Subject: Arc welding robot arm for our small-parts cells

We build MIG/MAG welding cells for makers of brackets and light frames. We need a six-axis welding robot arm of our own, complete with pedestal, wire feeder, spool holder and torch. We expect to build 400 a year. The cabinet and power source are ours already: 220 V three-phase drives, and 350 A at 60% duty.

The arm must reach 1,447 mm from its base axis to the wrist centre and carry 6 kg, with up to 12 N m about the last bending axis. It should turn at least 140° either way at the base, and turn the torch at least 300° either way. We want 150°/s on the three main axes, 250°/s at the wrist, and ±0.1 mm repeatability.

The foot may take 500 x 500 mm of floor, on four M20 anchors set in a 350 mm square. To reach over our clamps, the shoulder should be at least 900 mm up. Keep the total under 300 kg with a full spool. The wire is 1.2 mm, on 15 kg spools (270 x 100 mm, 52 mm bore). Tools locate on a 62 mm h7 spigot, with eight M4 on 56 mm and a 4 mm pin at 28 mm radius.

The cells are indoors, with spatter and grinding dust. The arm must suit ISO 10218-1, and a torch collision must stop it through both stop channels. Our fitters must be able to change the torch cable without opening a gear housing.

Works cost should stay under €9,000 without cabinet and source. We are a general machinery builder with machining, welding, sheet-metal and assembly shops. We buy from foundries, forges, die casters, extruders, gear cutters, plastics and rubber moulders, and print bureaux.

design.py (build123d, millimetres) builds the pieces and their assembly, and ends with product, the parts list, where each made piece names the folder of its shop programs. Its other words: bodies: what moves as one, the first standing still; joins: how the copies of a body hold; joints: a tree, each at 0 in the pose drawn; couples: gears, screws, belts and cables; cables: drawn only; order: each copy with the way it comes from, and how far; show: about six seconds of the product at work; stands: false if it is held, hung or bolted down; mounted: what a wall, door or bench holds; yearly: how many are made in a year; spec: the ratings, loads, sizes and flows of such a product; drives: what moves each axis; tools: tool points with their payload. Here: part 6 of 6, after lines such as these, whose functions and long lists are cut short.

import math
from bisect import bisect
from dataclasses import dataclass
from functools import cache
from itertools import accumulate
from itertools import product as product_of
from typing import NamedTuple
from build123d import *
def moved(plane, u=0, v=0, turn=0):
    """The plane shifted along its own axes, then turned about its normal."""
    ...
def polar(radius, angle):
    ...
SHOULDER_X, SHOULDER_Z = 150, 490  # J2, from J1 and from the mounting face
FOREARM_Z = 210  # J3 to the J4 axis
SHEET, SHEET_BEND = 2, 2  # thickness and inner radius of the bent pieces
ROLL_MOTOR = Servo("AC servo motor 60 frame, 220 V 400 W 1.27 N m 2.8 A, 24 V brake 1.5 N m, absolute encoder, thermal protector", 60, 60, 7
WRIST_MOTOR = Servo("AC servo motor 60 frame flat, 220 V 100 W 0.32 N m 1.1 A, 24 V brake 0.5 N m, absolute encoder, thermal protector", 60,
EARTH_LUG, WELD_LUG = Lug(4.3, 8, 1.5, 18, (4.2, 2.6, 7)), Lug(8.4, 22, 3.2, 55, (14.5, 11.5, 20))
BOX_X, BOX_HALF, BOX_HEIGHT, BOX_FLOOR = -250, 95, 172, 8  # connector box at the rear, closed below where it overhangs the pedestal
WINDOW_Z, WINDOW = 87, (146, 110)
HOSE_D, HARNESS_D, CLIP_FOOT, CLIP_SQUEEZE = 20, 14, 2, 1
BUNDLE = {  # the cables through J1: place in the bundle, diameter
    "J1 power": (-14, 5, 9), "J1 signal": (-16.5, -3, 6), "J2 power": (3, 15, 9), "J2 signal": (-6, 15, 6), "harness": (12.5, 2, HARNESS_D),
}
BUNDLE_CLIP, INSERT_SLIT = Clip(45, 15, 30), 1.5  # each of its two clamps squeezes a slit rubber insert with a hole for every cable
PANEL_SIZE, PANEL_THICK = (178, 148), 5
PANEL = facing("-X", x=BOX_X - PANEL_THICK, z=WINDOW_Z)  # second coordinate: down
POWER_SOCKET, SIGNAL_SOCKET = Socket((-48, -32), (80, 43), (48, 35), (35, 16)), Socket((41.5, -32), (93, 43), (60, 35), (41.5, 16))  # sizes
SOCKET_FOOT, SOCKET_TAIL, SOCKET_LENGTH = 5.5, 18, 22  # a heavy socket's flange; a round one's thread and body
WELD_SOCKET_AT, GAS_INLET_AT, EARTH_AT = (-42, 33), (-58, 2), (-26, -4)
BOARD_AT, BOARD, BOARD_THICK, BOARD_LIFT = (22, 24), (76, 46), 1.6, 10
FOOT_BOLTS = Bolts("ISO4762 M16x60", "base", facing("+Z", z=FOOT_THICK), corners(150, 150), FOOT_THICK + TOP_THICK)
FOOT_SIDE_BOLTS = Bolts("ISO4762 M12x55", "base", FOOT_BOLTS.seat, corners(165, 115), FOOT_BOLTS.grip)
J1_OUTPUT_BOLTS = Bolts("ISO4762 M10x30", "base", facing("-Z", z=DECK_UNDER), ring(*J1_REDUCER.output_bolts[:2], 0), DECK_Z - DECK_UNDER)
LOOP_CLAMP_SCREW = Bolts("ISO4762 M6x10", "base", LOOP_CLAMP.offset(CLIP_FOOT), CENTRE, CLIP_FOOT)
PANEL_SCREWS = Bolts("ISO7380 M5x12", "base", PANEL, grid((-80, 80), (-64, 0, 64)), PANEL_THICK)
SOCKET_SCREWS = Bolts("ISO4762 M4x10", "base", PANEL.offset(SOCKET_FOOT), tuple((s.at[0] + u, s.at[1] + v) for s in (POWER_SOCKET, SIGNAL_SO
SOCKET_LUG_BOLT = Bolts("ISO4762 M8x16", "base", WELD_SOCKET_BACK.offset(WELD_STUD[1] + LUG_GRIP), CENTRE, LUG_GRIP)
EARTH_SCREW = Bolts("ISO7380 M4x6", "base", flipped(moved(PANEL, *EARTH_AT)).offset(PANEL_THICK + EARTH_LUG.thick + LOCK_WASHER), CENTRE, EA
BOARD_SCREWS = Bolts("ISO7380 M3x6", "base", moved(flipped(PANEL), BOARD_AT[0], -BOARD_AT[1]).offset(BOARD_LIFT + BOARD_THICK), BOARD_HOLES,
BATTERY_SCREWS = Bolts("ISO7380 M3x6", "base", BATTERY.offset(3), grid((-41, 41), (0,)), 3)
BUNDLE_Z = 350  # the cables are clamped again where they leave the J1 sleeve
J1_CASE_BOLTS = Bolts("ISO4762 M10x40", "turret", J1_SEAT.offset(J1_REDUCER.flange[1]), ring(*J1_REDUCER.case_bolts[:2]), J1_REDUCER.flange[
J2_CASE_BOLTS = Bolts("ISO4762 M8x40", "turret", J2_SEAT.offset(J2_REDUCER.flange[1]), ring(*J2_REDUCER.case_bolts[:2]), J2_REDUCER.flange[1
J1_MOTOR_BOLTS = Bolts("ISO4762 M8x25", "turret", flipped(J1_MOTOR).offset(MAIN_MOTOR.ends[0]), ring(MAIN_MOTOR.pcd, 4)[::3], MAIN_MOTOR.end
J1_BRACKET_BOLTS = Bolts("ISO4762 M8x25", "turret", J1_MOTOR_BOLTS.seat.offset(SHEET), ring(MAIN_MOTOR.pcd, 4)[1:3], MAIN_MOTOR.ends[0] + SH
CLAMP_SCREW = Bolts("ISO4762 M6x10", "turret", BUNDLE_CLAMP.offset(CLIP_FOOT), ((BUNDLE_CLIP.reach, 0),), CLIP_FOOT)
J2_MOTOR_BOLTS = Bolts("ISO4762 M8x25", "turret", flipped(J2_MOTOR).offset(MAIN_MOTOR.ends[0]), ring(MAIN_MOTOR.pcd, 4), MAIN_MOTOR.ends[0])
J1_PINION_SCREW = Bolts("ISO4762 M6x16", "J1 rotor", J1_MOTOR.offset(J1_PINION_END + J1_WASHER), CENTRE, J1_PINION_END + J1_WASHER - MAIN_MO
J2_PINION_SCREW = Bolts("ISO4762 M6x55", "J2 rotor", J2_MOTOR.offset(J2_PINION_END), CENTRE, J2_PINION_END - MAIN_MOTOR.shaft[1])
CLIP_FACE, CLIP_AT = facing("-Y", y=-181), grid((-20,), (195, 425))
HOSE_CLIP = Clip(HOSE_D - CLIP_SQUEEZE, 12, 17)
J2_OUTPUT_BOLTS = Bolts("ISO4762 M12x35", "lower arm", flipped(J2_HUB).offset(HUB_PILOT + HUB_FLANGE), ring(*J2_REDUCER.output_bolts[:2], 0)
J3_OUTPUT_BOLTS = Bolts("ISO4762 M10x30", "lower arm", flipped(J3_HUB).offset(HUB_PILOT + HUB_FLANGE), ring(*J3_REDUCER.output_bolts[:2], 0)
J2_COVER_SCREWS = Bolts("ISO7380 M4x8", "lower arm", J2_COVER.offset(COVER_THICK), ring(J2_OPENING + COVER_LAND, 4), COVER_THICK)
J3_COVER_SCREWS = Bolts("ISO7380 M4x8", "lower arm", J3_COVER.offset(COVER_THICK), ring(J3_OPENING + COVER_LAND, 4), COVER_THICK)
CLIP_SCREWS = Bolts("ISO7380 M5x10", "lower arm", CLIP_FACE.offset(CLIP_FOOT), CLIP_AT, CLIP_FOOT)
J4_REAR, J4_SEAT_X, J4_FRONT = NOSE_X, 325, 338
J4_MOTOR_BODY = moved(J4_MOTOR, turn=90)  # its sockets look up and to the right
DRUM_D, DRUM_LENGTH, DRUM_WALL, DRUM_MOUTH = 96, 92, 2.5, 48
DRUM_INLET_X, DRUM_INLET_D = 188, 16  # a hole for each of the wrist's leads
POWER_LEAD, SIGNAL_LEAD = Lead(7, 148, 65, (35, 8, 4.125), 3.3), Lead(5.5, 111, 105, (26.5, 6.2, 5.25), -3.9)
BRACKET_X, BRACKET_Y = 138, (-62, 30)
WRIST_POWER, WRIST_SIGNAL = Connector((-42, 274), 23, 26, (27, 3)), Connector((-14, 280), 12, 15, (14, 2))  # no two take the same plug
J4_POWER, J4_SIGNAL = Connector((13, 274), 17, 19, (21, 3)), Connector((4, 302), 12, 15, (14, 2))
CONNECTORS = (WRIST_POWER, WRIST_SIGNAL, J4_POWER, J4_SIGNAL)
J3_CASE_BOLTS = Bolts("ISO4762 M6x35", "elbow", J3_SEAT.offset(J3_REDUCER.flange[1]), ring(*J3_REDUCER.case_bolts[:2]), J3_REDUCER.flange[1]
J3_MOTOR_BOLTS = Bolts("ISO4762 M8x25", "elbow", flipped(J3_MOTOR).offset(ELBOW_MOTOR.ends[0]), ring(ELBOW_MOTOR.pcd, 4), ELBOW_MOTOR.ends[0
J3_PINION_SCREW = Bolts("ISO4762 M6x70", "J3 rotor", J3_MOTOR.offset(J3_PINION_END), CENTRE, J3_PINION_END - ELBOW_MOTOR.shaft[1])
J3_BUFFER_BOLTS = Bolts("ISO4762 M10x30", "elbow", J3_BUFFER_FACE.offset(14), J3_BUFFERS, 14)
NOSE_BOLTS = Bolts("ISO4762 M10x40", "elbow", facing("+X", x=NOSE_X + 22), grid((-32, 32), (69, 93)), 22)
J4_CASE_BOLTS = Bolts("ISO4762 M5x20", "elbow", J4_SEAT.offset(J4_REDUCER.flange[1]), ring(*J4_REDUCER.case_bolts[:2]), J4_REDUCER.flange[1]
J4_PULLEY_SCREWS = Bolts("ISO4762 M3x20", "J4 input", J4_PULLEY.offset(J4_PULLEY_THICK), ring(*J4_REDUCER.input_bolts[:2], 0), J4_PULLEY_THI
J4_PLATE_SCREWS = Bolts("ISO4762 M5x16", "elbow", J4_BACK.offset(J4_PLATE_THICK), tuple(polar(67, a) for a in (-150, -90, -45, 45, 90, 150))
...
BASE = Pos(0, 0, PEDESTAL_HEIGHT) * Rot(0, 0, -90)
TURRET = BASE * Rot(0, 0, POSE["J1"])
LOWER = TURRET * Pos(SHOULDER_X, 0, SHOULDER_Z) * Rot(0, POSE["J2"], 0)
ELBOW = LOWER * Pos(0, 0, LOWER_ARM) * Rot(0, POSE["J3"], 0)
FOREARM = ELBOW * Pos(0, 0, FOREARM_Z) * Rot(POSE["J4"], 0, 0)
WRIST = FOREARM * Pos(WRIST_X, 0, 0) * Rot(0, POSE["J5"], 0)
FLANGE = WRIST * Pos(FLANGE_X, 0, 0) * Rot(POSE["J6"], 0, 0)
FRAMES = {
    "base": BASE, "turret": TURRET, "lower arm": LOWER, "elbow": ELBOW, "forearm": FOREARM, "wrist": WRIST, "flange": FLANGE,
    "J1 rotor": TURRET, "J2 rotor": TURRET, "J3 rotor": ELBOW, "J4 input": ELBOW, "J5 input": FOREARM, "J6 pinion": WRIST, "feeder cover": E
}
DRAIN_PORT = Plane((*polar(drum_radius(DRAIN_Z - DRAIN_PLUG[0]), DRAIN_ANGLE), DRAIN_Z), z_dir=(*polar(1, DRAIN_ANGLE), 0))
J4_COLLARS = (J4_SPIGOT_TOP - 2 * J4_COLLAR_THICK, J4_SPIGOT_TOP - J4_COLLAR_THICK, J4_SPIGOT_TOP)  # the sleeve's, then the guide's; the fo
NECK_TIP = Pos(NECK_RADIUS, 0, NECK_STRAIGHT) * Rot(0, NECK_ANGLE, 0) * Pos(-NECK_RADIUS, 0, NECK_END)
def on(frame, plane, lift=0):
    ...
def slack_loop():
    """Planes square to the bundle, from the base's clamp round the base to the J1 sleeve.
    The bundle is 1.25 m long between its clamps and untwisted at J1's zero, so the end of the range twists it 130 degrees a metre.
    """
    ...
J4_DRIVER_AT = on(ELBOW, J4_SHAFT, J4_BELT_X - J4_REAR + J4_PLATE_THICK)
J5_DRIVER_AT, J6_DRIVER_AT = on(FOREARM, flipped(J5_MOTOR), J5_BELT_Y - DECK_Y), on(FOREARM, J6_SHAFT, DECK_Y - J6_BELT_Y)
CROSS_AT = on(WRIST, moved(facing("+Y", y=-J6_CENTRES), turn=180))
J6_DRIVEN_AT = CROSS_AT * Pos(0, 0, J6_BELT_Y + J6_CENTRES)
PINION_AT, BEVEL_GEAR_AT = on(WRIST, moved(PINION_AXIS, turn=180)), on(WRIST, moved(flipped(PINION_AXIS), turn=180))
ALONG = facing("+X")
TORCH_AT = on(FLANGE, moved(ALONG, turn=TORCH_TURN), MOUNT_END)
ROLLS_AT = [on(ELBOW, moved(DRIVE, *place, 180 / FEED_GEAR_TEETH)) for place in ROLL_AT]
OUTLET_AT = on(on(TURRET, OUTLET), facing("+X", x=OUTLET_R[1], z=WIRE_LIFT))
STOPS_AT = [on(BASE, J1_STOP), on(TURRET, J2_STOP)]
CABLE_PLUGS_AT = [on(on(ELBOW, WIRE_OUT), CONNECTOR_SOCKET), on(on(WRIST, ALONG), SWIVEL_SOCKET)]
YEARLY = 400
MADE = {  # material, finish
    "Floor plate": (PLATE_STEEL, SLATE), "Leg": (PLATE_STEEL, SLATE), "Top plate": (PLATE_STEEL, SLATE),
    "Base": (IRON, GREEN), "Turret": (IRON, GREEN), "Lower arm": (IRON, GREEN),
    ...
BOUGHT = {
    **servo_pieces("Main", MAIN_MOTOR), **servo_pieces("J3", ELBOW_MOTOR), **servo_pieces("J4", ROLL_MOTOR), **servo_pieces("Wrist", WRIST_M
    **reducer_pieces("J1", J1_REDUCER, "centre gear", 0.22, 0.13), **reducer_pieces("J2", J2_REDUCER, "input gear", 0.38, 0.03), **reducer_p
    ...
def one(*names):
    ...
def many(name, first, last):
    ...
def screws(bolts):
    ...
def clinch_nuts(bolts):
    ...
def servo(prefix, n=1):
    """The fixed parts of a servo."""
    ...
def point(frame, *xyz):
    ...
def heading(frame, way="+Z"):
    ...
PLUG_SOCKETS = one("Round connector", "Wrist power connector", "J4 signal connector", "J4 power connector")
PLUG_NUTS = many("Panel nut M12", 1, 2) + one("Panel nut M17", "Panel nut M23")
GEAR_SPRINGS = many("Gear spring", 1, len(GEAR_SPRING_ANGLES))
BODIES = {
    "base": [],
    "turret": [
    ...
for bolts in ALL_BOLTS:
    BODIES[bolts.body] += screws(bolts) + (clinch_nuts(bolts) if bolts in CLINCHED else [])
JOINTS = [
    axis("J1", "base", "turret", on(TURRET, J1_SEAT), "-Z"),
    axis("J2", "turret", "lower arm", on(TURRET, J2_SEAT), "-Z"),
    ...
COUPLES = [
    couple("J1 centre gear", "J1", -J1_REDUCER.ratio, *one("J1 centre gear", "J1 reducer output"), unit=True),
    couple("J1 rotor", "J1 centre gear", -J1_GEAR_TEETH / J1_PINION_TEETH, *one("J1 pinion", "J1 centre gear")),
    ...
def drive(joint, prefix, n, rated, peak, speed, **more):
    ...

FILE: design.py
DRIVES = [  # N m and degrees a second at the joint: the motor through its gearing and its losses (15 to 30%), or the reducer's rating if that is less
    drive("J1", "Main", 1, 440, 1200, 175),
    drive("J2", "Main", 2, 526, 1560, 175),
    drive("J3", "J3", 1, 167, 412, 185),
    drive("J4", "J4", 1, 50, 150, 330),  # the sealed strain wave unit takes 0.85 of the 2.1 N m at its input
    drive("J5", "Wrist", 1, 16, 34, 360),  # and this one 0.27 of 0.64
    drive("J6", "Wrist", 2, 7.5, 22, 600, **{"with": "J5"}),
    {"joint": "feed", "by": one("Feed motor", "Feed shaft"), "rated": 2, "peak": 6, "speed": 2400, "brake": False},
]

JOINS = [  # legs: 4 mm fillet welds all round; dowels: m6 in H7, and captive under what they locate
    *([leg, plate, "weld"] for leg in many("Leg", 1, 4) for plate in one("Floor plate", "Top plate")),
    *([pin, "Top plate-1", "press"] for pin in many("Base dowel", 1, 2)),
    *([pin, "Elbow-1", "press"] for pin in many("Nose dowel", 1, 2)),
    *([pin, post, "press"] for pin, post in zip(many("Stop pin", 1, 2), one("Base", "Turret"))),
    *([bush, f"Roll gear-{n}", "press"] for n in (1, 2) for bush in many("Roll bush", 2 * n - 1, 2 * n)),
    ["Flange dowel-2", "Torch insulator-1", "press"],
    *([post, "Connector plate-1", "press"] for post in many("Standoff", 1, 4)),
    *([plug, "Lower arm-1", "press"] for plug in many("Core plug", 1, 2) + many("Cable bush", 1, 2)),
    *([bush, "Elbow-1", "press"] for bush in many("Cable bush", 3, 4)),
    *([f"{bearing} inner-{n}", shaft, "press"] for bearing, shaft in (("Cross bearing", "Cross shaft-1"), ("Pinion bearing", "Pinion shaft-1")) for n in (1, 2)),
    *([outer, "J5 wave generator-1", "press"] for outer in many("Cross bearing outer", 1, 2)),
    *([*one(*pair), "press"] for pair in (
        ("J1 sleeve", "Base"), ("J4 sleeve", "J4 flange"), ("Spring pin", "Cross shaft"), ("Spring pin", "Bevel pinion"),
        ("J1 lip seal", "Turret"), ("J6 lip seal", "Bearing cap"), ("Wrist plug", "Wrist body"), ("Flange dowel", "Tool flange"),
        ("Lead bush", "Forearm"), ("Tube bush", "Central tube"), ("Torch swivel", "Tube bush"), ("Belt plug", "J4 motor plate"), ("J1 bearing inner", "J1 centre gear"), ("J1 bearing outer", "Turret"),
    )),
    *([nut, f"{sheet}-1", "press"] for bolts, sheet in CLINCHED.items() for nut in clinch_nuts(bolts)),
    *([f"Clamp insert-{n}", f"Harness clamp-{n}", "clamp"] for n in (1, 2)),
    [*one("Cover catch", "Feeder cover"), "snap"],
]

# ---------------------------------------------------------------- order of assembly


def put(frame, way, travel, *copies):
    return {"put": [copy if "@" in copy or copy.rsplit("-")[-1].isdigit() else f"{copy}-1" for copy in copies], "from": heading(frame, way), "travel": travel}


def first(*copies):
    return {"put": put(BASE, "+Z", 0, *copies)["put"]}


def fasten(bolts, travel=0):
    return put(on(FRAMES[bolts.body], bolts.seat), "+Z", travel or bolts.length + 5, *screws(bolts))


def clinch(bolts):
    return put(on(FRAMES[bolts.body], bolts.seat), "-Z", 8, *clinch_nuts(bolts))


def stretch(copy):
    return {"put": one(copy), "in_place": "wound"}


def group(name, *steps):
    return {"group": name, "steps": list(steps)}


def motor(prefix, n=1):
    return *servo(prefix, n), f"{prefix} rotor-{n}"


def reducer(name, *more):
    return f"{name} reducer case", f"{name} reducer output", *(f"{name} {part}" for part in more)


def set_screw(place, n):
    return put(place, "-X", 20, f"Set screw M4x4-{n}")


def stop(n):
    return group(f"stop {n}", first(f"Stop pin-{n}"), put(STOPS_AT[n - 1], "-Z", 55, f"Stop sleeve-{n}")), put(STOPS_AT[n - 1], "+Z", 30, f"@stop {n}")


def feed_roll(n):
    place = ROLLS_AT[n - 1]
    bushes = (put(place, way, 15, bush) for way, bush in zip(("-Z", "+Z"), many("Roll bush", 2 * n - 1, 2 * n)))
    return group(f"roll {n}", first(f"Roll gear-{n}"), *bushes, put(place, "+X", 20, f"Key 4x8-{n}"), put(place, "+Z", 20, f"Feed roll-{n}"), put(place, "+Z", 10, f"Roll circlip-{n}"))


# The torch cable's rear plug, from its socket outward: through the plug bracket, the guide's tube and the sleeve, and out of the forearm's throat.
PLUG_PATH = ((98, 0, 0), (95, 0, -TORCH_DROP), (160, 0, 0), (15, 0, TORCH_DROP), (0, 80, 0))
ORDER = [
    first("Floor plate"),
    put(BASE, "+Z", 20, *many("Leg", 1, 4)),
    put(BASE, "+Z", 20, "Top plate"),
    put(BASE, "+Z", 25, *many("Base dowel", 1, 2)),
    group("J1 reducer", first(*reducer("J1", "centre gear")), stretch("J1 O-ring"), put(TURRET, "+Z", 15, "J1 bearing inner", "J1 bearing outer")),
    group("turret", first("Turret"), put(TURRET, "-Z", 60, "@J1 reducer"), fasten(J1_CASE_BOLTS)),
    group(
        "connector plate",
        first("Connector plate"),
        put(BASE, "-X", 15, *many("Standoff", 1, 4)),
        put(BASE, "-X", 35, "Heavy socket", "Signal socket", "Welding socket", "Gas inlet", "Battery box"),
        put(BASE, "+X", 30, "Socket insulator", "Nut M12-5", "Earth lug", "Battery board"),
        put(BASE, "+X", 30, "Nut M16-5", "Lock washer"),
        *map(fasten, (SOCKET_SCREWS, EARTH_SCREW, BATTERY_SCREWS, BOARD_SCREWS)),
        put(BASE, "+X", 10, "Welding lug-2"),
        put(BASE, "+X", 20, "Lug washer-2"),
        fasten(SOCKET_LUG_BOLT),
    ),
    group(
        "foot",
        first("Base"),
        put(BASE, "+Z", 80, "J1 sleeve"),
        put(BASE, "+Z", 145, "Sleeve O-ring", "Drain O-ring"),
        put(on(BASE, DRAIN_PORT), "+Z", 15, "Drain plug"),
        *stop(1),
        put(BASE, "+Z", 150, "@turret"),
        fasten(J1_OUTPUT_BOLTS, 220),
        group("loop clamp", first("Harness clamp-2"), put(BASE, "+X", 20, "Clamp insert-2")),
        put(BASE, "-Z", 190, "@loop clamp"),
        fasten(LOOP_CLAMP_SCREW, 190),
        put(BASE, "-X", 60, "@connector plate"),
        fasten(PANEL_SCREWS),
    ),
    put(BASE, "+Z", 30, "@foot"),
    *({"put": screws(bolts)[k : k + 2], "path": [[0, 0, 70], heading(BASE, (way, 0, 0))]} for bolts in (FOOT_BOLTS, FOOT_SIDE_BOLTS) for k, way in ((0, -150), (2, 150))),
    put(BASE, "-Z", 30, *many("Nut M16", 1, 4), *many("Nut M12", 1, 4)),
    put(TURRET, "+Z", 30, "J1 lip seal", "Main motor O-ring", *many("Grease plug", 1, 2)),
    group("J1 motor", first(*motor("Main")), put(TURRET, "-Z", 45, "J1 pinion"), put(TURRET, "-Z", 10, "J1 end washer"), fasten(J1_PINION_SCREW)),
    put(TURRET, "+Z", 70, "@J1 motor"),
    group("harness clamp", first("Harness bracket"), clinch(CLAMP_SCREW), put(TURRET, "+X", 10, "Harness clamp"), put(TURRET, "+Z", 20, "Clamp insert"), fasten(CLAMP_SCREW)),
    put(TURRET, "+Z", 180, "@harness clamp"),
    fasten(J1_MOTOR_BOLTS, 210),
    fasten(J1_BRACKET_BOLTS, 210),
    group("J2 reducer", first(*reducer("J2")), stretch("J2 O-ring")),
    put(TURRET, "-Y", 90, "@J2 reducer"),
    fasten(J2_CASE_BOLTS),
    *stop(2),
    group("J2 motor", first(*motor("Main", 2)), put(TURRET, "-Y", 45, "J2 input gear"), fasten(J2_PINION_SCREW)),
    put(TURRET, "+Y", 10, "Main motor O-ring-2"),
    put(TURRET, "+Y", 110, "@J2 motor", *many("Grease plug", 3, 4)),
    fasten(J2_MOTOR_BOLTS, 210),
    group("lower arm", first("Lower arm"), put(LOWER, "+Y", 10, *many("Hub O-ring", 1, 2)), put(LOWER, "-Y", 80, *many("Grease plug", 7, 8))),
    put(LOWER, "-Y", 40, "@lower arm"),
    fasten(J2_OUTPUT_BOLTS, 100),
    put(LOWER, "+Y", 15, *many("Core plug", 1, 2)),
    group("J3 reducer", first(*reducer("J3")), stretch("J3 O-ring")),
    group("J3 motor", first(*motor("J3")), put(ELBOW, "-Y", 45, "J3 input gear"), fasten(J3_PINION_SCREW)),
    group(
        "elbow",
        first("Elbow"),
        put(ELBOW, "-Y", 70, "@J3 reducer", *many("Buffer", 1, 2), "Cable bush-3"),
        fasten(J3_CASE_BOLTS, 60),
        fasten(J3_BUFFER_BOLTS),
        put(ELBOW, "+Y", 60, "J3 motor O-ring"),
        put(ELBOW, "+Y", 150, "@J3 motor", *many("Grease plug", 5, 6)),
        fasten(J3_MOTOR_BOLTS, 180),
        put(ELBOW, "+Z", 15, "Cable bush-4"),
        put(ELBOW, "+X", 20, *many("Nose dowel", 1, 2)),
    ),
    put(ELBOW, "+Y", 40, "@elbow"),
    fasten(J3_OUTPUT_BOLTS, 80),
    put(LOWER, "-Y", 15, "Shoulder cover", "Elbow cover", *many("Cable bush", 1, 2), *many("Hose clip", 1, 2)),
    *map(fasten, (J2_COVER_SCREWS, J3_COVER_SCREWS, CLIP_SCREWS)),
    group(
        "J4 motor",
        first("J4 motor plate"),
        put(ELBOW, "-X", 40, *motor("J4")),
        fasten(J4_MOTOR_SCREWS, 135),
        put(ELBOW, "+X", 30, "J4 motor pulley"),
        set_screw(J4_DRIVER_AT, 1),
    ),
    group(
        "J4 drive",
        first("J4 housing"),
        put(ELBOW, "+X", 60, *reducer("J4", "wave generator")),
        fasten(J4_CASE_BOLTS, 40),
        put(ELBOW, "-X", 40, "J4 pulley"),
        fasten(J4_PULLEY_SCREWS, 40),
        put(ELBOW, "-X", 40, "J4 belt"),
        put(ELBOW, "-X", 40, "@J4 motor"),
        fasten(J4_PLATE_SCREWS),
        put(ELBOW, "-X", 20, "Cable drum", "Belt plug"),
        fasten(DRUM_SCREWS, 110),
    ),
    put(ELBOW, "+X", 120, "@J4 drive"),
    fasten(NOSE_BOLTS, 90),
    group("J4 flange", first("J4 flange"), put(FOREARM, "+X", J4_SLEEVE_LENGTH + 10, "J4 sleeve")),
    put(FOREARM, "+X", J4_SLEEVE_LENGTH, "@J4 flange"),
    fasten(J4_OUTPUT_BOLTS),
    put(FOREARM, "+X", ROOT_X - CABLE_GUIDE_REAR + 10, "Cable guide"),
    group(
        "pinion shaft",
        first("Pinion shaft"),
        put(WRIST, "-X", 100, "Pinion bearing inner-2", "Pinion bearing outer-2"),
        put(WRIST, "-X", 100, "Shaft spacer", "Bearing spacer"),
        put(WRIST, "-X", 30, "Pinion bearing inner", "Pinion bearing outer"),
        put(WRIST, "-X", 30, "Gear shim"),
        put(PINION_AT, "+X", 15, "Key 3x10-2"),
    ),
    group(
        "tool flange",
        first("Tool flange"),
        put(FLANGE, "+X", 15, "Flange dowel"),  # pressed with the bare flange's back on the anvil, so that no bearing takes the force
        stretch("Tube O-ring"),
        put(FLANGE, "-X", 20, "J6 bearing inner", "J6 bearing outer"),
        put(FLANGE, "-X", 10, "J6 gear"),
        put(FLANGE, "-X", 15, *GEAR_SPRINGS),
        put(FLANGE, "-X", 10, "J6 gear ring"),
        put(FLANGE, "-X", 10, "Gear retainer"),
        fasten(J6_GEAR_SCREWS),
    ),
    group("bearing cap", first("Bearing cap"), put(WRIST, "+X", 15, "J6 lip seal")),
    group(
        "wrist",
        first("Wrist body"),
        put(WRIST, "+X", 60, "Central tube"),
        fasten(TUBE_SCREWS, 60),
        put(WRIST, "-X", 15, "Tube bush"),
        put(WRIST, "+X", 50, "@tool flange"),
        put(WRIST, "+X", 30, "@bearing cap"),
        fasten(CAP_SCREWS),
    ),
    group(
        "cross shaft",
        first("Cross shaft"),
        put(WRIST, "+Y", 25, "Cross bearing inner", "Cross bearing outer"),
        put(WRIST, "-Y", 50, "Cross bearing inner-2", "Cross bearing outer-2"),
        put(WRIST, "+Y", 20, "Pinion shim"),
        put(CROSS_AT, "+X", 15, "Key 3x10"),
        put(WRIST, "+Y", 20, "Bevel pinion"),
        put(CROSS_AT, "+X", 20, "Spring pin"),
    ),

    *(
        group(f"{name} motor", first(f"Motor slide-{n}"), put(FOREARM, "+Y", 30, *motor("Wrist", n)), fasten(bolts, 90), put(FOREARM, "-Y", 30, f"{name} motor pulley"), set_screw(place, n + 1))
        for n, name, bolts, place in ((1, "J5", J5_MOTOR_SCREWS, J5_DRIVER_AT), (2, "J6", J6_MOTOR_SCREWS, J6_DRIVER_AT))
    ),
    group(
        "forearm",
        first("Forearm"),
        put(FOREARM, "-Y", 100, "Lead bush"),
        put(FOREARM, "+Y", 50, *reducer("J5", "wave generator")),
        fasten(J5_CASE_BOLTS),
        put(FOREARM, "+Y", 15, "@wrist"),
        fasten(J5_OUTPUT_BOLTS, 50),
        put(WRIST, "-X", 170, "@pinion shaft"),
        put(WRIST, "+Y", 15, "Set screw M4x8"),
        {"put": one("Bevel gear"), "path": [heading(WRIST, (-16, 0, 0)), heading(WRIST, (0, 50, 0))]},
        put(WRIST, "-X", 50, "Bevel washer"),
        fasten(BEVEL_SCREW, 60),
        put(WRIST, "-X", 15, "Wrist plug"),
        put(FOREARM, "-Y", 70, "@cross shaft"),
        put(WRIST, "+Y", 10, "Oval gasket"),
        put(WRIST, "+Y", 10, "Oval cover"),
        fasten(OVAL_SCREWS),
        put(FOREARM, "-Y", 50, "J5 pulley"),
        fasten(J5_PULLEY_SCREWS, 50),
        put(FOREARM, "-Y", 90, "@J5 motor", "@J6 motor"),
        stretch("J5 belt"),
        put(FOREARM, "-Y", 30, "J6 pulley"),
        set_screw(J6_DRIVEN_AT, 4),
        stretch("J6 belt"),
        *map(fasten, (J5_SLIDE_SCREWS, J6_SLIDE_SCREWS)),
    ),
    put(FOREARM, "+X", 15, "@forearm"),
    fasten(ROOT_BOLTS),
    put(FOREARM, "-Y", 50, "Cover gasket"),
    put(FOREARM, "-Y", 50, "Forearm cover"),
    fasten(COVER_SCREWS, 60),
    group("plug bracket", first("Plug bracket"), clinch(HOOD_SCREWS), put(ELBOW, "+X", 25, *PLUG_SOCKETS, "Hose grommet"), *(put(ELBOW, "-X", 25, nut) for nut in PLUG_NUTS[::-1])),
    put(ELBOW, "-X", 50, "@plug bracket"),
    fasten(BRACKET_SCREWS),
    put(ELBOW, "-X", 50, "Hood"),
    fasten(HOOD_SCREWS, 50),
    group("torch insulator", first("Torch insulator"), put(FLANGE, "+X", 15, "Flange dowel-2")),
    put(FLANGE, "+X", 15, "@torch insulator"),
    fasten(INSULATOR_SCREWS),
    # the torch cable's front plug is led through the wrist, locked in the swivel, and drawn back with the torch
    group("torch", first("Collision mount", "Torch swivel", "Torch neck", "Gas nozzle"), put(WRIST, "-X", 60, "Torch cable plug-2"), set_screw(CABLE_PLUGS_AT[1], 7)),
    put(FLANGE, "+X", 95, "@torch"),
    fasten(MOUNT_SCREWS),
    *map(feed_roll, (1, 2)),
    group(
        "wire drive",
        first("Drive plate"),
        put(ELBOW, "+Y", 15, *many("Thread insert", 1, 4)),
        put(ELBOW, "-Y", 40, "Feed motor", "Feed shaft"),
        fasten(FEED_MOTOR_SCREWS),
        put(ELBOW, "+Y", 30, "Feed pinion", *many("Guide block", 1, 2)),
        set_screw(on(ELBOW, DRIVE), 5),
        put(ELBOW, "+Y", 30, "Centre guide"),
        *map(fasten, (BLOCK_SCREWS, GUIDE_SCREWS)),
        put(ELBOW, "+Y", 30, "@roll 1", "@roll 2", *many("Pressure arm", 1, 2)),
        put(ELBOW, "+Y", 45, *many("Roll pin", 1, 2), *many("Pivot pin", 1, 2), *many("Idler washer", 1, 2)),
        put(ELBOW, "+Y", 25, *many("Pressure roller", 1, 2)),
        fasten(IDLER_SCREWS),
        put(ELBOW, "+Z", 25, *many("Pressure spring", 1, 2)),
        put(ELBOW, "+Z", 50, *many("Thumb screw", 1, 2)),
    ),
    group("feeder cover", first("Feeder cover"), clinch(MOVING_LEAF_SCREWS), put(ELBOW, "+Y", 15, "Cover catch")),
    group(
        "feeder",
        first("Feeder case"),
        clinch(FIXED_LEAF_SCREWS),
        put(ELBOW, "+X", 15, "Hose gland"),
        put(ELBOW, "-X", 15, "Gland nut"),
        put(ELBOW, "-Z", 10, "Feeder insulator"),
        put(ELBOW, "+Z", 15, *many("Foot bush", 1, 4)),
        put(ELBOW, "+Z", 15, *many("Foot washer", 1, 4)),
        put(ELBOW, "-X", 10, "Insulating bush"),
        put(ELBOW, "-X", 25, "Conduit fitting"),
        put(ELBOW, "+X", 25, "Insulating washer"),
        put(ELBOW, "+X", 25, "Nut M12-6"),
        {"put": one("Torch connector"), "path": [heading(ELBOW, (-TORCH_SLEEVE - 10, 0, 0)), heading(ELBOW, (0, 0, 150))]},
        fasten(CONNECTOR_SCREWS),
        *({"put": copies, "path": [heading(ELBOW, (0, 17, 0)), heading(ELBOW, (0, 0, 150))]} for copies in (one("Welding lug"), one("Lug washer"), screws(FEEDER_LUG_BOLT))),
        put(ELBOW, "+Z", 200, "@wire drive"),
        fasten(DRIVE_SCREWS),
        put(ELBOW, "+Z", 100, "Gas valve"),
        fasten(VALVE_SCREWS),
        put(ELBOW, "+X", 10, "Gas grommet"),
    ),
    put(ELBOW, "+Z", 20, "@feeder"),
    fasten(FEEDER_BOLTS, 210),
    {"put": one("Torch cable plug"), "path": [heading(FOREARM, move) for move in PLUG_PATH]},
    set_screw(CABLE_PLUGS_AT[0], 6),
    put(ELBOW, "+Z", 200, "@feeder cover"),
    put(ELBOW, "+Z", 40, "Fixed leaf", "Moving leaf"),
    *map(fasten, (FIXED_LEAF_SCREWS, MOVING_LEAF_SCREWS)),
    group(
        "outlet",
        first("Outlet box"),
        clinch(OUTLET_SCREWS),
        put(OUTLET_AT, "+Z", 10, "Insulating bush-2"),
        put(OUTLET_AT, "+Z", 25, "Conduit fitting-2"),
        put(OUTLET_AT, "-Z", 25, "Insulating washer-2"),
        put(OUTLET_AT, "-Z", 20, "Wire inlet"),
    ),
    group(
        "spool holder",
        first("Spool bracket"),
        put(TURRET, "+Y", 10, "Spool guard"),
        put(TURRET, "+Y", 130, "@outlet", "Spool spindle", "Spool hub"),
        *map(fasten, (SPINDLE_SCREWS, OUTLET_SCREWS)),
    ),
    {"put": ["@spool holder"], "path": [heading(TURRET, (0, 0, 14)), heading(TURRET, (0, 120, 0))]},
    fasten(SPOOL_BRACKET_BOLTS),
    put(TURRET, "+Y", 130, "Spool", "Wire coil"),
    put(TURRET, "+Y", 20, "Spool nut"),
]


# ---------------------------------------------------------------- cables
#
# The cabinet, with the main breaker, the drives' fuses and the braking resistor, stands outside the cell's fence.
#   Its leads end at the base's two heavy sockets, which differ in size, the welding socket and the gas inlet.
# Heavy socket, 24 poles: 220 V three-phase from six servo drives. J1 and J2 take two 10 A poles a phase, the others one,
#   which bears J3's 12 A for the second that it lasts. Its earth goes to the earth lug, and by a core of each
#   motor's lead to the casting that carries the motor.
# Signal socket, 42 poles: 5 V 1 A and data for the six encoders (14); 24 V 3.3 A for the six brakes, each on a pair and a relay of its own (12);
#   the two collision loops (4); 24 V 4.5 A and the encoder of the feed motor, and the gas valve, from the source's feeder card (8).
#   Without drive power, a hand unit with a hold-to-run button for each axis plugs in here and frees one brake at a time.
# Battery: 3.6 V 0.2 mA through the board's fuse and diodes to the six encoders; the board's capacitor bridges a change of the pack.
# Welding socket: up to 350 A at 60% duty, by lugs and the welding hose (70 mm2, laid round the gas tube), the torch connector, the torch cable
#   and the swivel to the tip; it returns by the workpiece. Insulators keep it off the plate, the feeder's case, the outlet box and the tool flange.
# J1, J2: drives 1 and 2, 6 A, 18 A peak, brake 0.9 A: a 9 mm power lead and a 6 mm encoder lead each.
# J3: drive 3, 4 A, 12 A peak, brake 0.6 A: upper harness, then a 7 mm power lead and a 5 mm encoder lead.
# J4: drive 4, 2.8 A, 8.4 A peak, brake 0.3 A: upper harness, the J4 power and signal connectors, a 6 mm and a 4 mm lead.
# J5, J6: drives 5 and 6, 1.1 A, 3.3 A peak, brakes 0.3 A: upper harness, the wrist power connector (6 phases, 4 brake cores, earth) and a 7 mm lead;
#   their encoders by the round connector and a 5.5 mm lead. Their small plugs pass the drum's inlets and the sleeve before the guide goes in.
# Feed motor with its encoder, gas valve: the control lead in the welding hose.
# Collision mount: two closed loops, 24 V 20 mA, on four cores: signal socket, control lead in the welding hose, a 4 mm lead across the feeder,
#   the torch connector's signal poles, the torch cable and its two plugs, the swivel's slip ring, a 3 mm lead to the mount's two contacts.
#   One lies in each channel of the cabinet's emergency stop, which drops the drives' contactor and with it all six brakes. The arm has no fan.
# The plugs at the other leads' ends, and the splices where cores change from one lead to another, are left out


def cable(d, finish, *stops):
    """Stops are (body, point[, heading]) in the body's frame; without a heading the cable runs on smoothly."""
    spots = [Vector(point(FRAMES[body], *at)) for body, at, *_ in stops]
    through = []
    for k, (body, _, *way) in enumerate(stops):
        smooth = sum(((b - a).normalized() for a, b in zip(spots[max(k - 1, 0) : k + 1], spots[max(k, 1) : k + 2])), Vector())
        ahead = Vector(heading(FRAMES[body], *way)) if way else smooth
        through.append([body, [round(v, 1) for v in spots[k]], [round(v, 3) for v in ahead.normalized()]])
    return {"d": d, "finish": finish, "through": through}


def riser(name):
    """A lead's way through the base's clamp, the slack loop, the J1 sleeve and the turret's clamp."""
    (x, y, _), (clamp, *loop), half = BUNDLE[name], slack_loop(), BUNDLE_CLIP.width / 2
    below = (("base", tuple(plane.from_local_coords((x, y))), tuple(plane.z_dir)) for plane in (clamp.offset(-half), clamp.offset(half), *loop))
    return *below, *(("turret", (x, y, BUNDLE_Z + z), "+Z") for z in (-half, half))


def socket_pin(socket, u, v, way="+X"):
    """A place on the back of a heavy socket."""
    return "base", tuple(moved(PANEL, *socket.at).from_local_coords((u, v, -SOCKET_TAIL))), way


def lug_end(lug, screw):
    return tuple(screw.mouth.from_local_coords((lug.length - lug.width / 2 - 2, 0, lug.barrel[0] / 2)))


def plug_on(motor, place, signal):
    """The mouth of a small motor's power or signal socket."""
    start, end = motor.ends[1 + signal : 3 + signal]
    return tuple(place.from_local_coords(((motor.cap if signal else motor.body) / 2 + 7, -7 if signal else 7, -(start + end) / 2)))


def from_connector(connector):
    return "elbow", (BRACKET_X + SHEET + SOCKET_LENGTH, *connector.at), "+X"


def wrist_lead(lead, connector, lead_out, *end):
    """From the plug bracket into the drum, in a free coil round the guide's tube, along the guide's groove and through the bush into the forearm's bay.

    J4 winds the coil half a turn tighter or looser. Over a metre of lead shares that, and is bent, not twisted.
    """
    (radius, pitch, turns), wall, outside = lead.coil, DRUM_D / 2 - DRUM_WALL, DRUM_D / 2 + 2
    start = lead.inlet + math.degrees(math.acos(radius / wall))

    def in_drum(x, r, angle, tangent):
        (y, z), (v, w) = polar(r, angle), polar(math.tau * radius, tangent + 90)
        return "elbow", (x, y, FOREARM_Z + z), (pitch, v, w)

    coil = [in_drum(DRUM_INLET_X + 1 + pitch * angle / 360, radius, start + angle, start + angle) for angle in range(0, round(360 * turns) + 1, 45)]
    inlet = in_drum(DRUM_INLET_X, outside, start - math.degrees(math.acos(radius / outside)), start)
    groove = [("forearm", (x, *lead.in_guide), "+X") for x in (J4_OUTPUT_X + J4_COLLARS[1] - J4_SLEEVE_LENGTH, ROOT_X + 19)]
    bush = "forearm", tuple(moved(LEAD_WAY, lead.bush).offset(-3).origin), "-Y"
    return cable(lead.d, JACKET, from_connector(connector), inlet, *coil, *(("forearm", at) for at in lead_out), *groove, bush, ("forearm", *end))


def from_hose(y, z):
    """Where a core leaves the welding hose, inside the feeder."""
    return "elbow", tuple(HOSE_END + (0, y, z)), "-X"


JACKET, GREY_JACKET = "black rubber", "#8a9096 plastic"
GAS_PIN = tuple(moved(PANEL, *GAS_INLET_AT).offset(-SOCKET_TAIL).origin)
BOARD_PIN = (BOX_X - PANEL_THICK + BOARD_LIFT + BOARD_THICK, BOARD_AT[0], WINDOW_Z - BOARD_AT[1])
EARTH_PIN, HOSE_START = lug_end(EARTH_LUG, EARTH_SCREW), lug_end(WELD_LUG, SOCKET_LUG_BOLT)
HARNESS_END = Vector(130, -22, 256)
HOSE_GRIP = Plane(HOSE_INLET.location * GLAND_HEAD.location)
GLAND_WAY = HOSE_GRIP.offset(GLAND_SADDLE[1]), HOSE_GRIP, HOSE_INLET.offset(GLAND_HEXAGON), HOSE_INLET.offset(-GLAND_THREAD[2])
CLIP_X, CLIP_Y = CLIP_AT[0][0] - HOSE_CLIP.reach, CLIP_FACE.origin.Y - HOSE_CLIP.bore / 2 - CLIP_FOOT
J5_PLUGS, J6_PLUGS = ([plug_on(WRIST_MOTOR, place, signal) for signal in (False, True)] for place in (J5_MOTOR_BODY, J6_MOTOR))
WIRE_PLANE, WIRE_THROAT = OUTLET.offset(WIRE_LIFT), OUTLET_R[1] - SHEET - COLLAR[2] - INLET_FLOOR - 2
WIRE_LEAVES = polar(COIL_D / 2, -math.degrees(math.acos(COIL_D / 2 / WIRE_THROAT)))
NOZZLE_TIP = FLANGE.inverse() * TORCH_AT * NECK_TIP
CABLES = [
    cable(9, JACKET, socket_pin(POWER_SOCKET, 14, -7), ("base", (-107, -69, 131)), *riser("J1 power"), ("turret", (-26, -40, 425)), ("turret", (-90, -100, 450), "-X"), ("turret", (-200, -80, 448)), ("turret", (-222, -28, 448), "+Y"), ("turret", (-183, 0, 448), "+X")),
    cable(6, JACKET, socket_pin(SIGNAL_SOCKET, -22, -12), ("base", (-103, -40, 144)), *riser("J1 signal"), ("turret", (-20, -22, 392)), ("turret", (-34, -76, 440)), ("turret", (-90, -88, 482), "-X"), ("turret", (-180, -66, 482)), ("turret", (-198, -22, 482), "+Y"), ("turret", (-168, 0, 482), "+X")),
    cable(9, JACKET, socket_pin(POWER_SOCKET, 4, 8), ("base", (-119, -56, 121)), *riser("J2 power"), ("turret", (10, 60, 395), (0.2, 1, 0)), ("turret", (60, 120, 335)), ("turret", (115, 138, 322), "+X"), ("turret", (SHOULDER_X, 138, 407), "+Z")),
    cable(6, GREY_JACKET, socket_pin(SIGNAL_SOCKET, -22, -2), ("base", (-144, -12, 130)), *riser("J2 signal"), ("turret", (0, 62, 390), (0.3, 1, -0.2)), ("turret", (110, 150, 310)), ("turret", (190, 175, 315), (1, 0.2, 0.7)), ("turret", (190, 172, 375), (-0.8, 0, 0.6)), ("turret", (SHOULDER_X, 172, 422), "+Z")),
    cable(
        HARNESS_D, GREY_JACKET,
        socket_pin(POWER_SOCKET, -10, 4), ("base", (-163, -69, 124)), *riser("harness"), ("turret", (19, -39, 436)), ("turret", (5, -162, 463)), ("turret", (101, -244, 471)), ("turret", (143, -272, 565)), ("lower arm", (0, -200, 125), "+Y"), ("lower arm", (0, -175, 125), "+Y"),
        ("lower arm", (0, -126, 174), "+Z"), ("lower arm", (0, -126, 444), "+Z"), ("lower arm", (0, -172, 490), "-Y"), ("lower arm", (-48, -222, 505), (-0.8, 0, 0.6)), ("lower arm", (-62, -190, 600)),
        ("lower arm", (20, -185, 660), "+X"), ("elbow", (110, -170, 80)), ("elbow", (146, -95, 62), "+Y"), ("elbow", (146, -48, 62), "+Y"), ("elbow", (112, 0, 104), "+Z"), ("elbow", (127, -28, 190)), ("elbow", tuple(HARNESS_END), "+Z"),
    ),
    cable(6, GREY_JACKET, socket_pin(SIGNAL_SOCKET, -12, -12), ("base", (BOX_X + 46, -10, 146), "-Y"), socket_pin(POWER_SOCKET, -8, -8, "-X")),  # brake and encoder cores join the harness
    *(  # the harness fans out
        cable(4, JACKET, ("elbow", tuple(HARNESS_END), (-1, 0, 0.7)), ("elbow", (107, (2 * y + HARNESS_END.Y) / 3, (2 * z + HARNESS_END.Z) / 3)), ("elbow", (BRACKET_X + SHEET - SOCKET_TAIL, y, z), "+X"))
        for y, z in (connector.at for connector in CONNECTORS)
    ),
    cable(7, JACKET, ("elbow", tuple(HARNESS_END + (-3, 4, -5)), "+Y"), ("elbow", (127, 16, 230)), ("elbow", (124, 62, 190)), ("elbow", (124, 100, 100)), ("elbow", (116, 116, 28), (-0.4, 0, -1)), ("elbow", (68, 116, 0), "-X")),
    cable(5, GREY_JACKET, ("elbow", tuple(HARNESS_END + (3, 4, -1)), "+Y"), ("elbow", (132, 26, 232)), ("elbow", (130, 74, 195)), ("elbow", (128, 120, 100)), ("elbow", (106, 147, 24), (-0.5, 0.1, -1)), ("elbow", (56, 147, 0), "-X")),
    cable(6, JACKET, from_connector(J4_POWER), ("elbow", (198, 6, 274), "+X"), ("elbow", (217, 7, 293), "+Z"), ("elbow", (198, 14, 311), (-1, 0.4, 0)), ("elbow", plug_on(ROLL_MOTOR, J4_MOTOR_BODY, False), (-0.5, 0.6, -0.7))),
    cable(4, JACKET, from_connector(J4_SIGNAL), ("elbow", (178, 14, 312), (0, 0.8, 0.5)), ("elbow", (166, 30, 314)), ("elbow", plug_on(ROLL_MOTOR, J4_MOTOR_BODY, True), (-0.5, 0.5, -0.7))),
    wrist_lead(POWER_LEAD, WRIST_POWER, ((242, -11, -38), (231, 19, -34), (226, 22, -2)), J5_PLUGS[0], (0.6, -0.6, -0.6)),
    wrist_lead(SIGNAL_LEAD, WRIST_SIGNAL, ((222, -1, -23), (215, 17, -7), (223, 14, 14)), J5_PLUGS[1], (1, -0.1, -0.3)),
    cable(5, JACKET, ("forearm", J5_PLUGS[0], (-0.4, 0, 1)), ("forearm", (426, -58, 35), "+X"), ("forearm", (544, -58, 35), "+X"), ("forearm", J6_PLUGS[0], (-0.3, 0, -1))),
    cable(4, JACKET, ("forearm", J5_PLUGS[1], (-0.3, 0, -1)), ("forearm", (434, -39, -29), "+X"), ("forearm", (536, -39, -29), "+X"), ("forearm", J6_PLUGS[1], "+Z")),
    cable(3, "red plastic", ("base", (BOX_X - PANEL_THICK, *BOARD_PIN[1:]), "+X"), ("base", (BOARD_PIN[0] - BOARD_THICK, *BOARD_PIN[1:]), "+X")),
    cable(4, JACKET, ("base", (BOARD_PIN[0], BOARD_PIN[1], BOARD_PIN[2] + 14), "+X"), ("base", (BOX_X + 30, 32, 94), "+Z"), socket_pin(SIGNAL_SOCKET, 0, 9, "-X")),
    cable(2.6, "green and yellow plastic", ("base", EARTH_PIN, "+Y"), ("base", (BOX_X + 14, 2, EARTH_PIN[2]), "+X"), ("base", (BOX_X + 28, -18, 102), (0, -1, 0.6)), socket_pin(POWER_SOCKET, 17, 12, "-X")),
    # gas and the control lead join the welding hose
    cable(6, "blue plastic", ("base", GAS_PIN, "+X"), ("base", (BOX_X + 46, -30, 78), (0, 1, -0.3)), ("base", tuple(Vector(HOSE_START) + (5, 8, 7)), (-0.1, 1, -0.6))),
    cable(5, JACKET, socket_pin(SIGNAL_SOCKET, -8, 9), ("base", (BOX_X + 38, 20, 88), (0, -0.5, -1)), ("base", tuple(Vector(HOSE_START) + (0, 12, 8)), "-Z")),
    cable(
        HOSE_D, JACKET,
        ("base", HOSE_START, "+Y"), ("base", (-187, 66, 85)), ("base", (-126, 52, 143)), ("base", (-72, -82, 163)), *riser("hose"),
        ("turret", (-6, -50, 455)), ("turret", (-73, -153, 498)), ("turret", (-27, -251, 501)), ("turret", (93, -252, 547)),  # a slack loop of 640, of which J2 takes up 510 at most
        *(("lower arm", (CLIP_X, CLIP_Y, z + side * HOSE_CLIP.width / 2), "+Z") for _, z in CLIP_AT for side in (-1, 1)),
        ("lower arm", (-84, -205, 531)), ("lower arm", (-119, -189, 624)), ("elbow", (-152, -179, 104)),
        ("elbow", (-112, -195, 173)), ("elbow", (0, -231, 178)), ("elbow", (81, -179, 157)),  # a slack loop beside the feeder, outside the lower arm
        *(("elbow", tuple(plane.origin), tuple(-plane.z_dir)) for plane in GLAND_WAY), from_hose(0, 0),
    ),
    cable(14, JACKET, from_hose(3, 0), ("elbow", tuple(moved(DRIVE, *WELD_LEAD_WAY).offset(-6).origin), "+Y"), ("elbow", (-135, 14, 162), "+X"), ("elbow", lug_end(WELD_LUG, FEEDER_LUG_BOLT), "+X")),
    cable(6, "blue plastic", from_hose(-6, -3), ("elbow", (-178, -76, 150)), ("elbow", (-196, -66, 226), "+Z")),
    cable(6, "blue plastic", ("elbow", (-196, -66, 254), "+Z"), ("elbow", (-170, -62, 282), "+X"), ("elbow", (-70, -52, 262)), *(("elbow", tuple(GAS_OUTLET.offset(x).origin), "+X") for x in (-8, 5)), ("elbow", (20, -20, FOREARM_Z), "+Y")),
    cable(4, JACKET, from_hose(-3, 7), ("elbow", (-168, -65, 166), "+Z"), ("elbow", (-152, -64, 184), "+X")),
    cable(3, JACKET, from_hose(-7, 3), ("elbow", (-174, -68, 227), "+Z")),
    # the collision loops: from the hose, under the feed motor, to the torch connector; and from the slip ring to the mount's contacts
    cable(4, JACKET, from_hose(2, -8), ("elbow", (-134, -52, 124), "+Y"), ("elbow", (-120, -38, 128), (1, 0, 0.3)), ("elbow", (-66, -38, 144), "+X"), ("elbow", (-43, -38, 168), "+Z"), ("elbow", tuple(WIRE_OUT.from_local_coords(LOOP_SOCKET.offset(-4).origin)), "+X")),
    cable(3, JACKET, *(("flange", tuple(ALONG.offset(INSULATOR_THICK).from_local_coords(end))) for end in MOUNT_LEAD)),
    cable(
        20, JACKET,
        ("elbow", (FEEDER_X[1] + TORCH_SLEEVE, 0, FOREARM_Z), "+X"), ("elbow", (CABLE_GUIDE_REAR, 0, FOREARM_Z), "+X"), *(("forearm", (x, 0, -TORCH_DROP), "+X") for x in (J4_REAR, ROOT_X)), ("forearm", (425, 50, 0), (0.26, 0.97, 0.05)),
        ("forearm", (456, 114, 16), (0.66, 0.72, 0.18)), ("forearm", (548, 136, 35), (1, -0.17, 0.1)), ("forearm", (640, 78, 30), (0.66, -0.66, -0.3)), ("wrist", (SWIVEL_X[0], 0, 0), "+X"),
    ),
    cable(  # the wire's conduit, 1.9 m long, so that it stays slack in the low forward reach
        10, JACKET,
        ("turret", tuple(WIRE_PLANE.from_local_coords((OUTLET_R[1] + FITTING_LENGTH, 0))), tuple(OUTLET.x_dir)), ("turret", (-513, 152, 872)), ("turret", (-556, -49, 1007)), ("turret", (-525, -281, 1094)),
        ("turret", (-469, -483, 1225)), ("turret", (-344, -510, 1424)), ("elbow", (-544, -323, 106)), ("elbow", (-440, -104, 164)), ("elbow", (FEEDER_X[0] - FITTING_LENGTH, 0, FOREARM_Z), "+X"),
    ),
    # the welding wire, where it is bare: off the spool, between the guide blocks, and out of the tip
    cable(WIRE_D, "copper", *(("turret", tuple(WIRE_PLANE.from_local_coords(at))) for at in (WIRE_LEAVES, (WIRE_THROAT, 0)))),
    cable(WIRE_D, "copper", *(("elbow", (DRIVE.origin.X + x, 0, FOREARM_Z), "+X") for x in (-BLOCK_X[0], BLOCK_X[0]))),
    cable(WIRE_D, "copper", *(("flange", tuple((NOZZLE_TIP * Pos(0, 0, z)).position)) for z in (44, NOZZLE_LENGTH + 12))),
]
SHOW = [
    {"move": {"J2": -20, "J3": -30, "J5": 20}, "seconds": 1},
    {"move": {"J1": 170, "J4": -45, "J6": 90}, "seconds": 1.8},
    {"move": {"J2": 22, "J3": -12, "J5": -12}, "seconds": 1},
    {"move": {"J1": 150, "J4": -25, "J6": 60, "feed": 1440, "spool": 120}, "seconds": 2, "steady": True},
    {"move": {"J2": -20, "J3": -30, "J5": 20}, "seconds": 0.8},
    {"move": {"J1": 0, "J2": 0, "J3": 0, "J4": 0, "J5": 0, "J6": 0}, "seconds": 1.8},
]

product = {
    "name": "Six-axis arc welding robot arm",
    "yearly": YEARLY,
    "pieces": {**{name: {"folder": name.lower().replace(" ", "_"), "material": material, "finish": finish} for name, (material, finish) in MADE.items()}, **BOUGHT},
    "bodies": BODIES,
    "joins": JOINS,
    "joints": JOINTS,
    "couples": COUPLES,
    "drives": DRIVES,
    "tools": [{"on": "Tool flange-1", "at": point(FLANGE, 0, 0, 0), "payload_kg": 6}],
    "cables": CABLES,
    "order": ORDER,
    "show": SHOW,
    "stands": False,
    "mounted": ["Floor plate-1"],  # by four M20 anchors, which belong to the floor
    "spec": {
        "grams": 250000,  # estimate: arm 155 kg, pedestal 66, feeder 6, torch 2, spool holder 5, full spool 16
        "volts": 220,
        "loads": [  # the payload, and the full spool, at 2.5 g
            {"on": "Tool flange-1", "newtons": 150, "at": point(FLANGE, 0, 0, 0)},
            {"on": "Spool hub-1", "newtons": 390},
        ],
        "flows": [{"of": "gas", "bar": 3, "in": point(on(BASE, moved(PANEL, *GAS_INLET_AT)), 0, 0, 12), "out": point(TORCH_AT * NECK_TIP, 0, 0, NOZZLE_LENGTH - 5), "bore": 4}],
    },
}
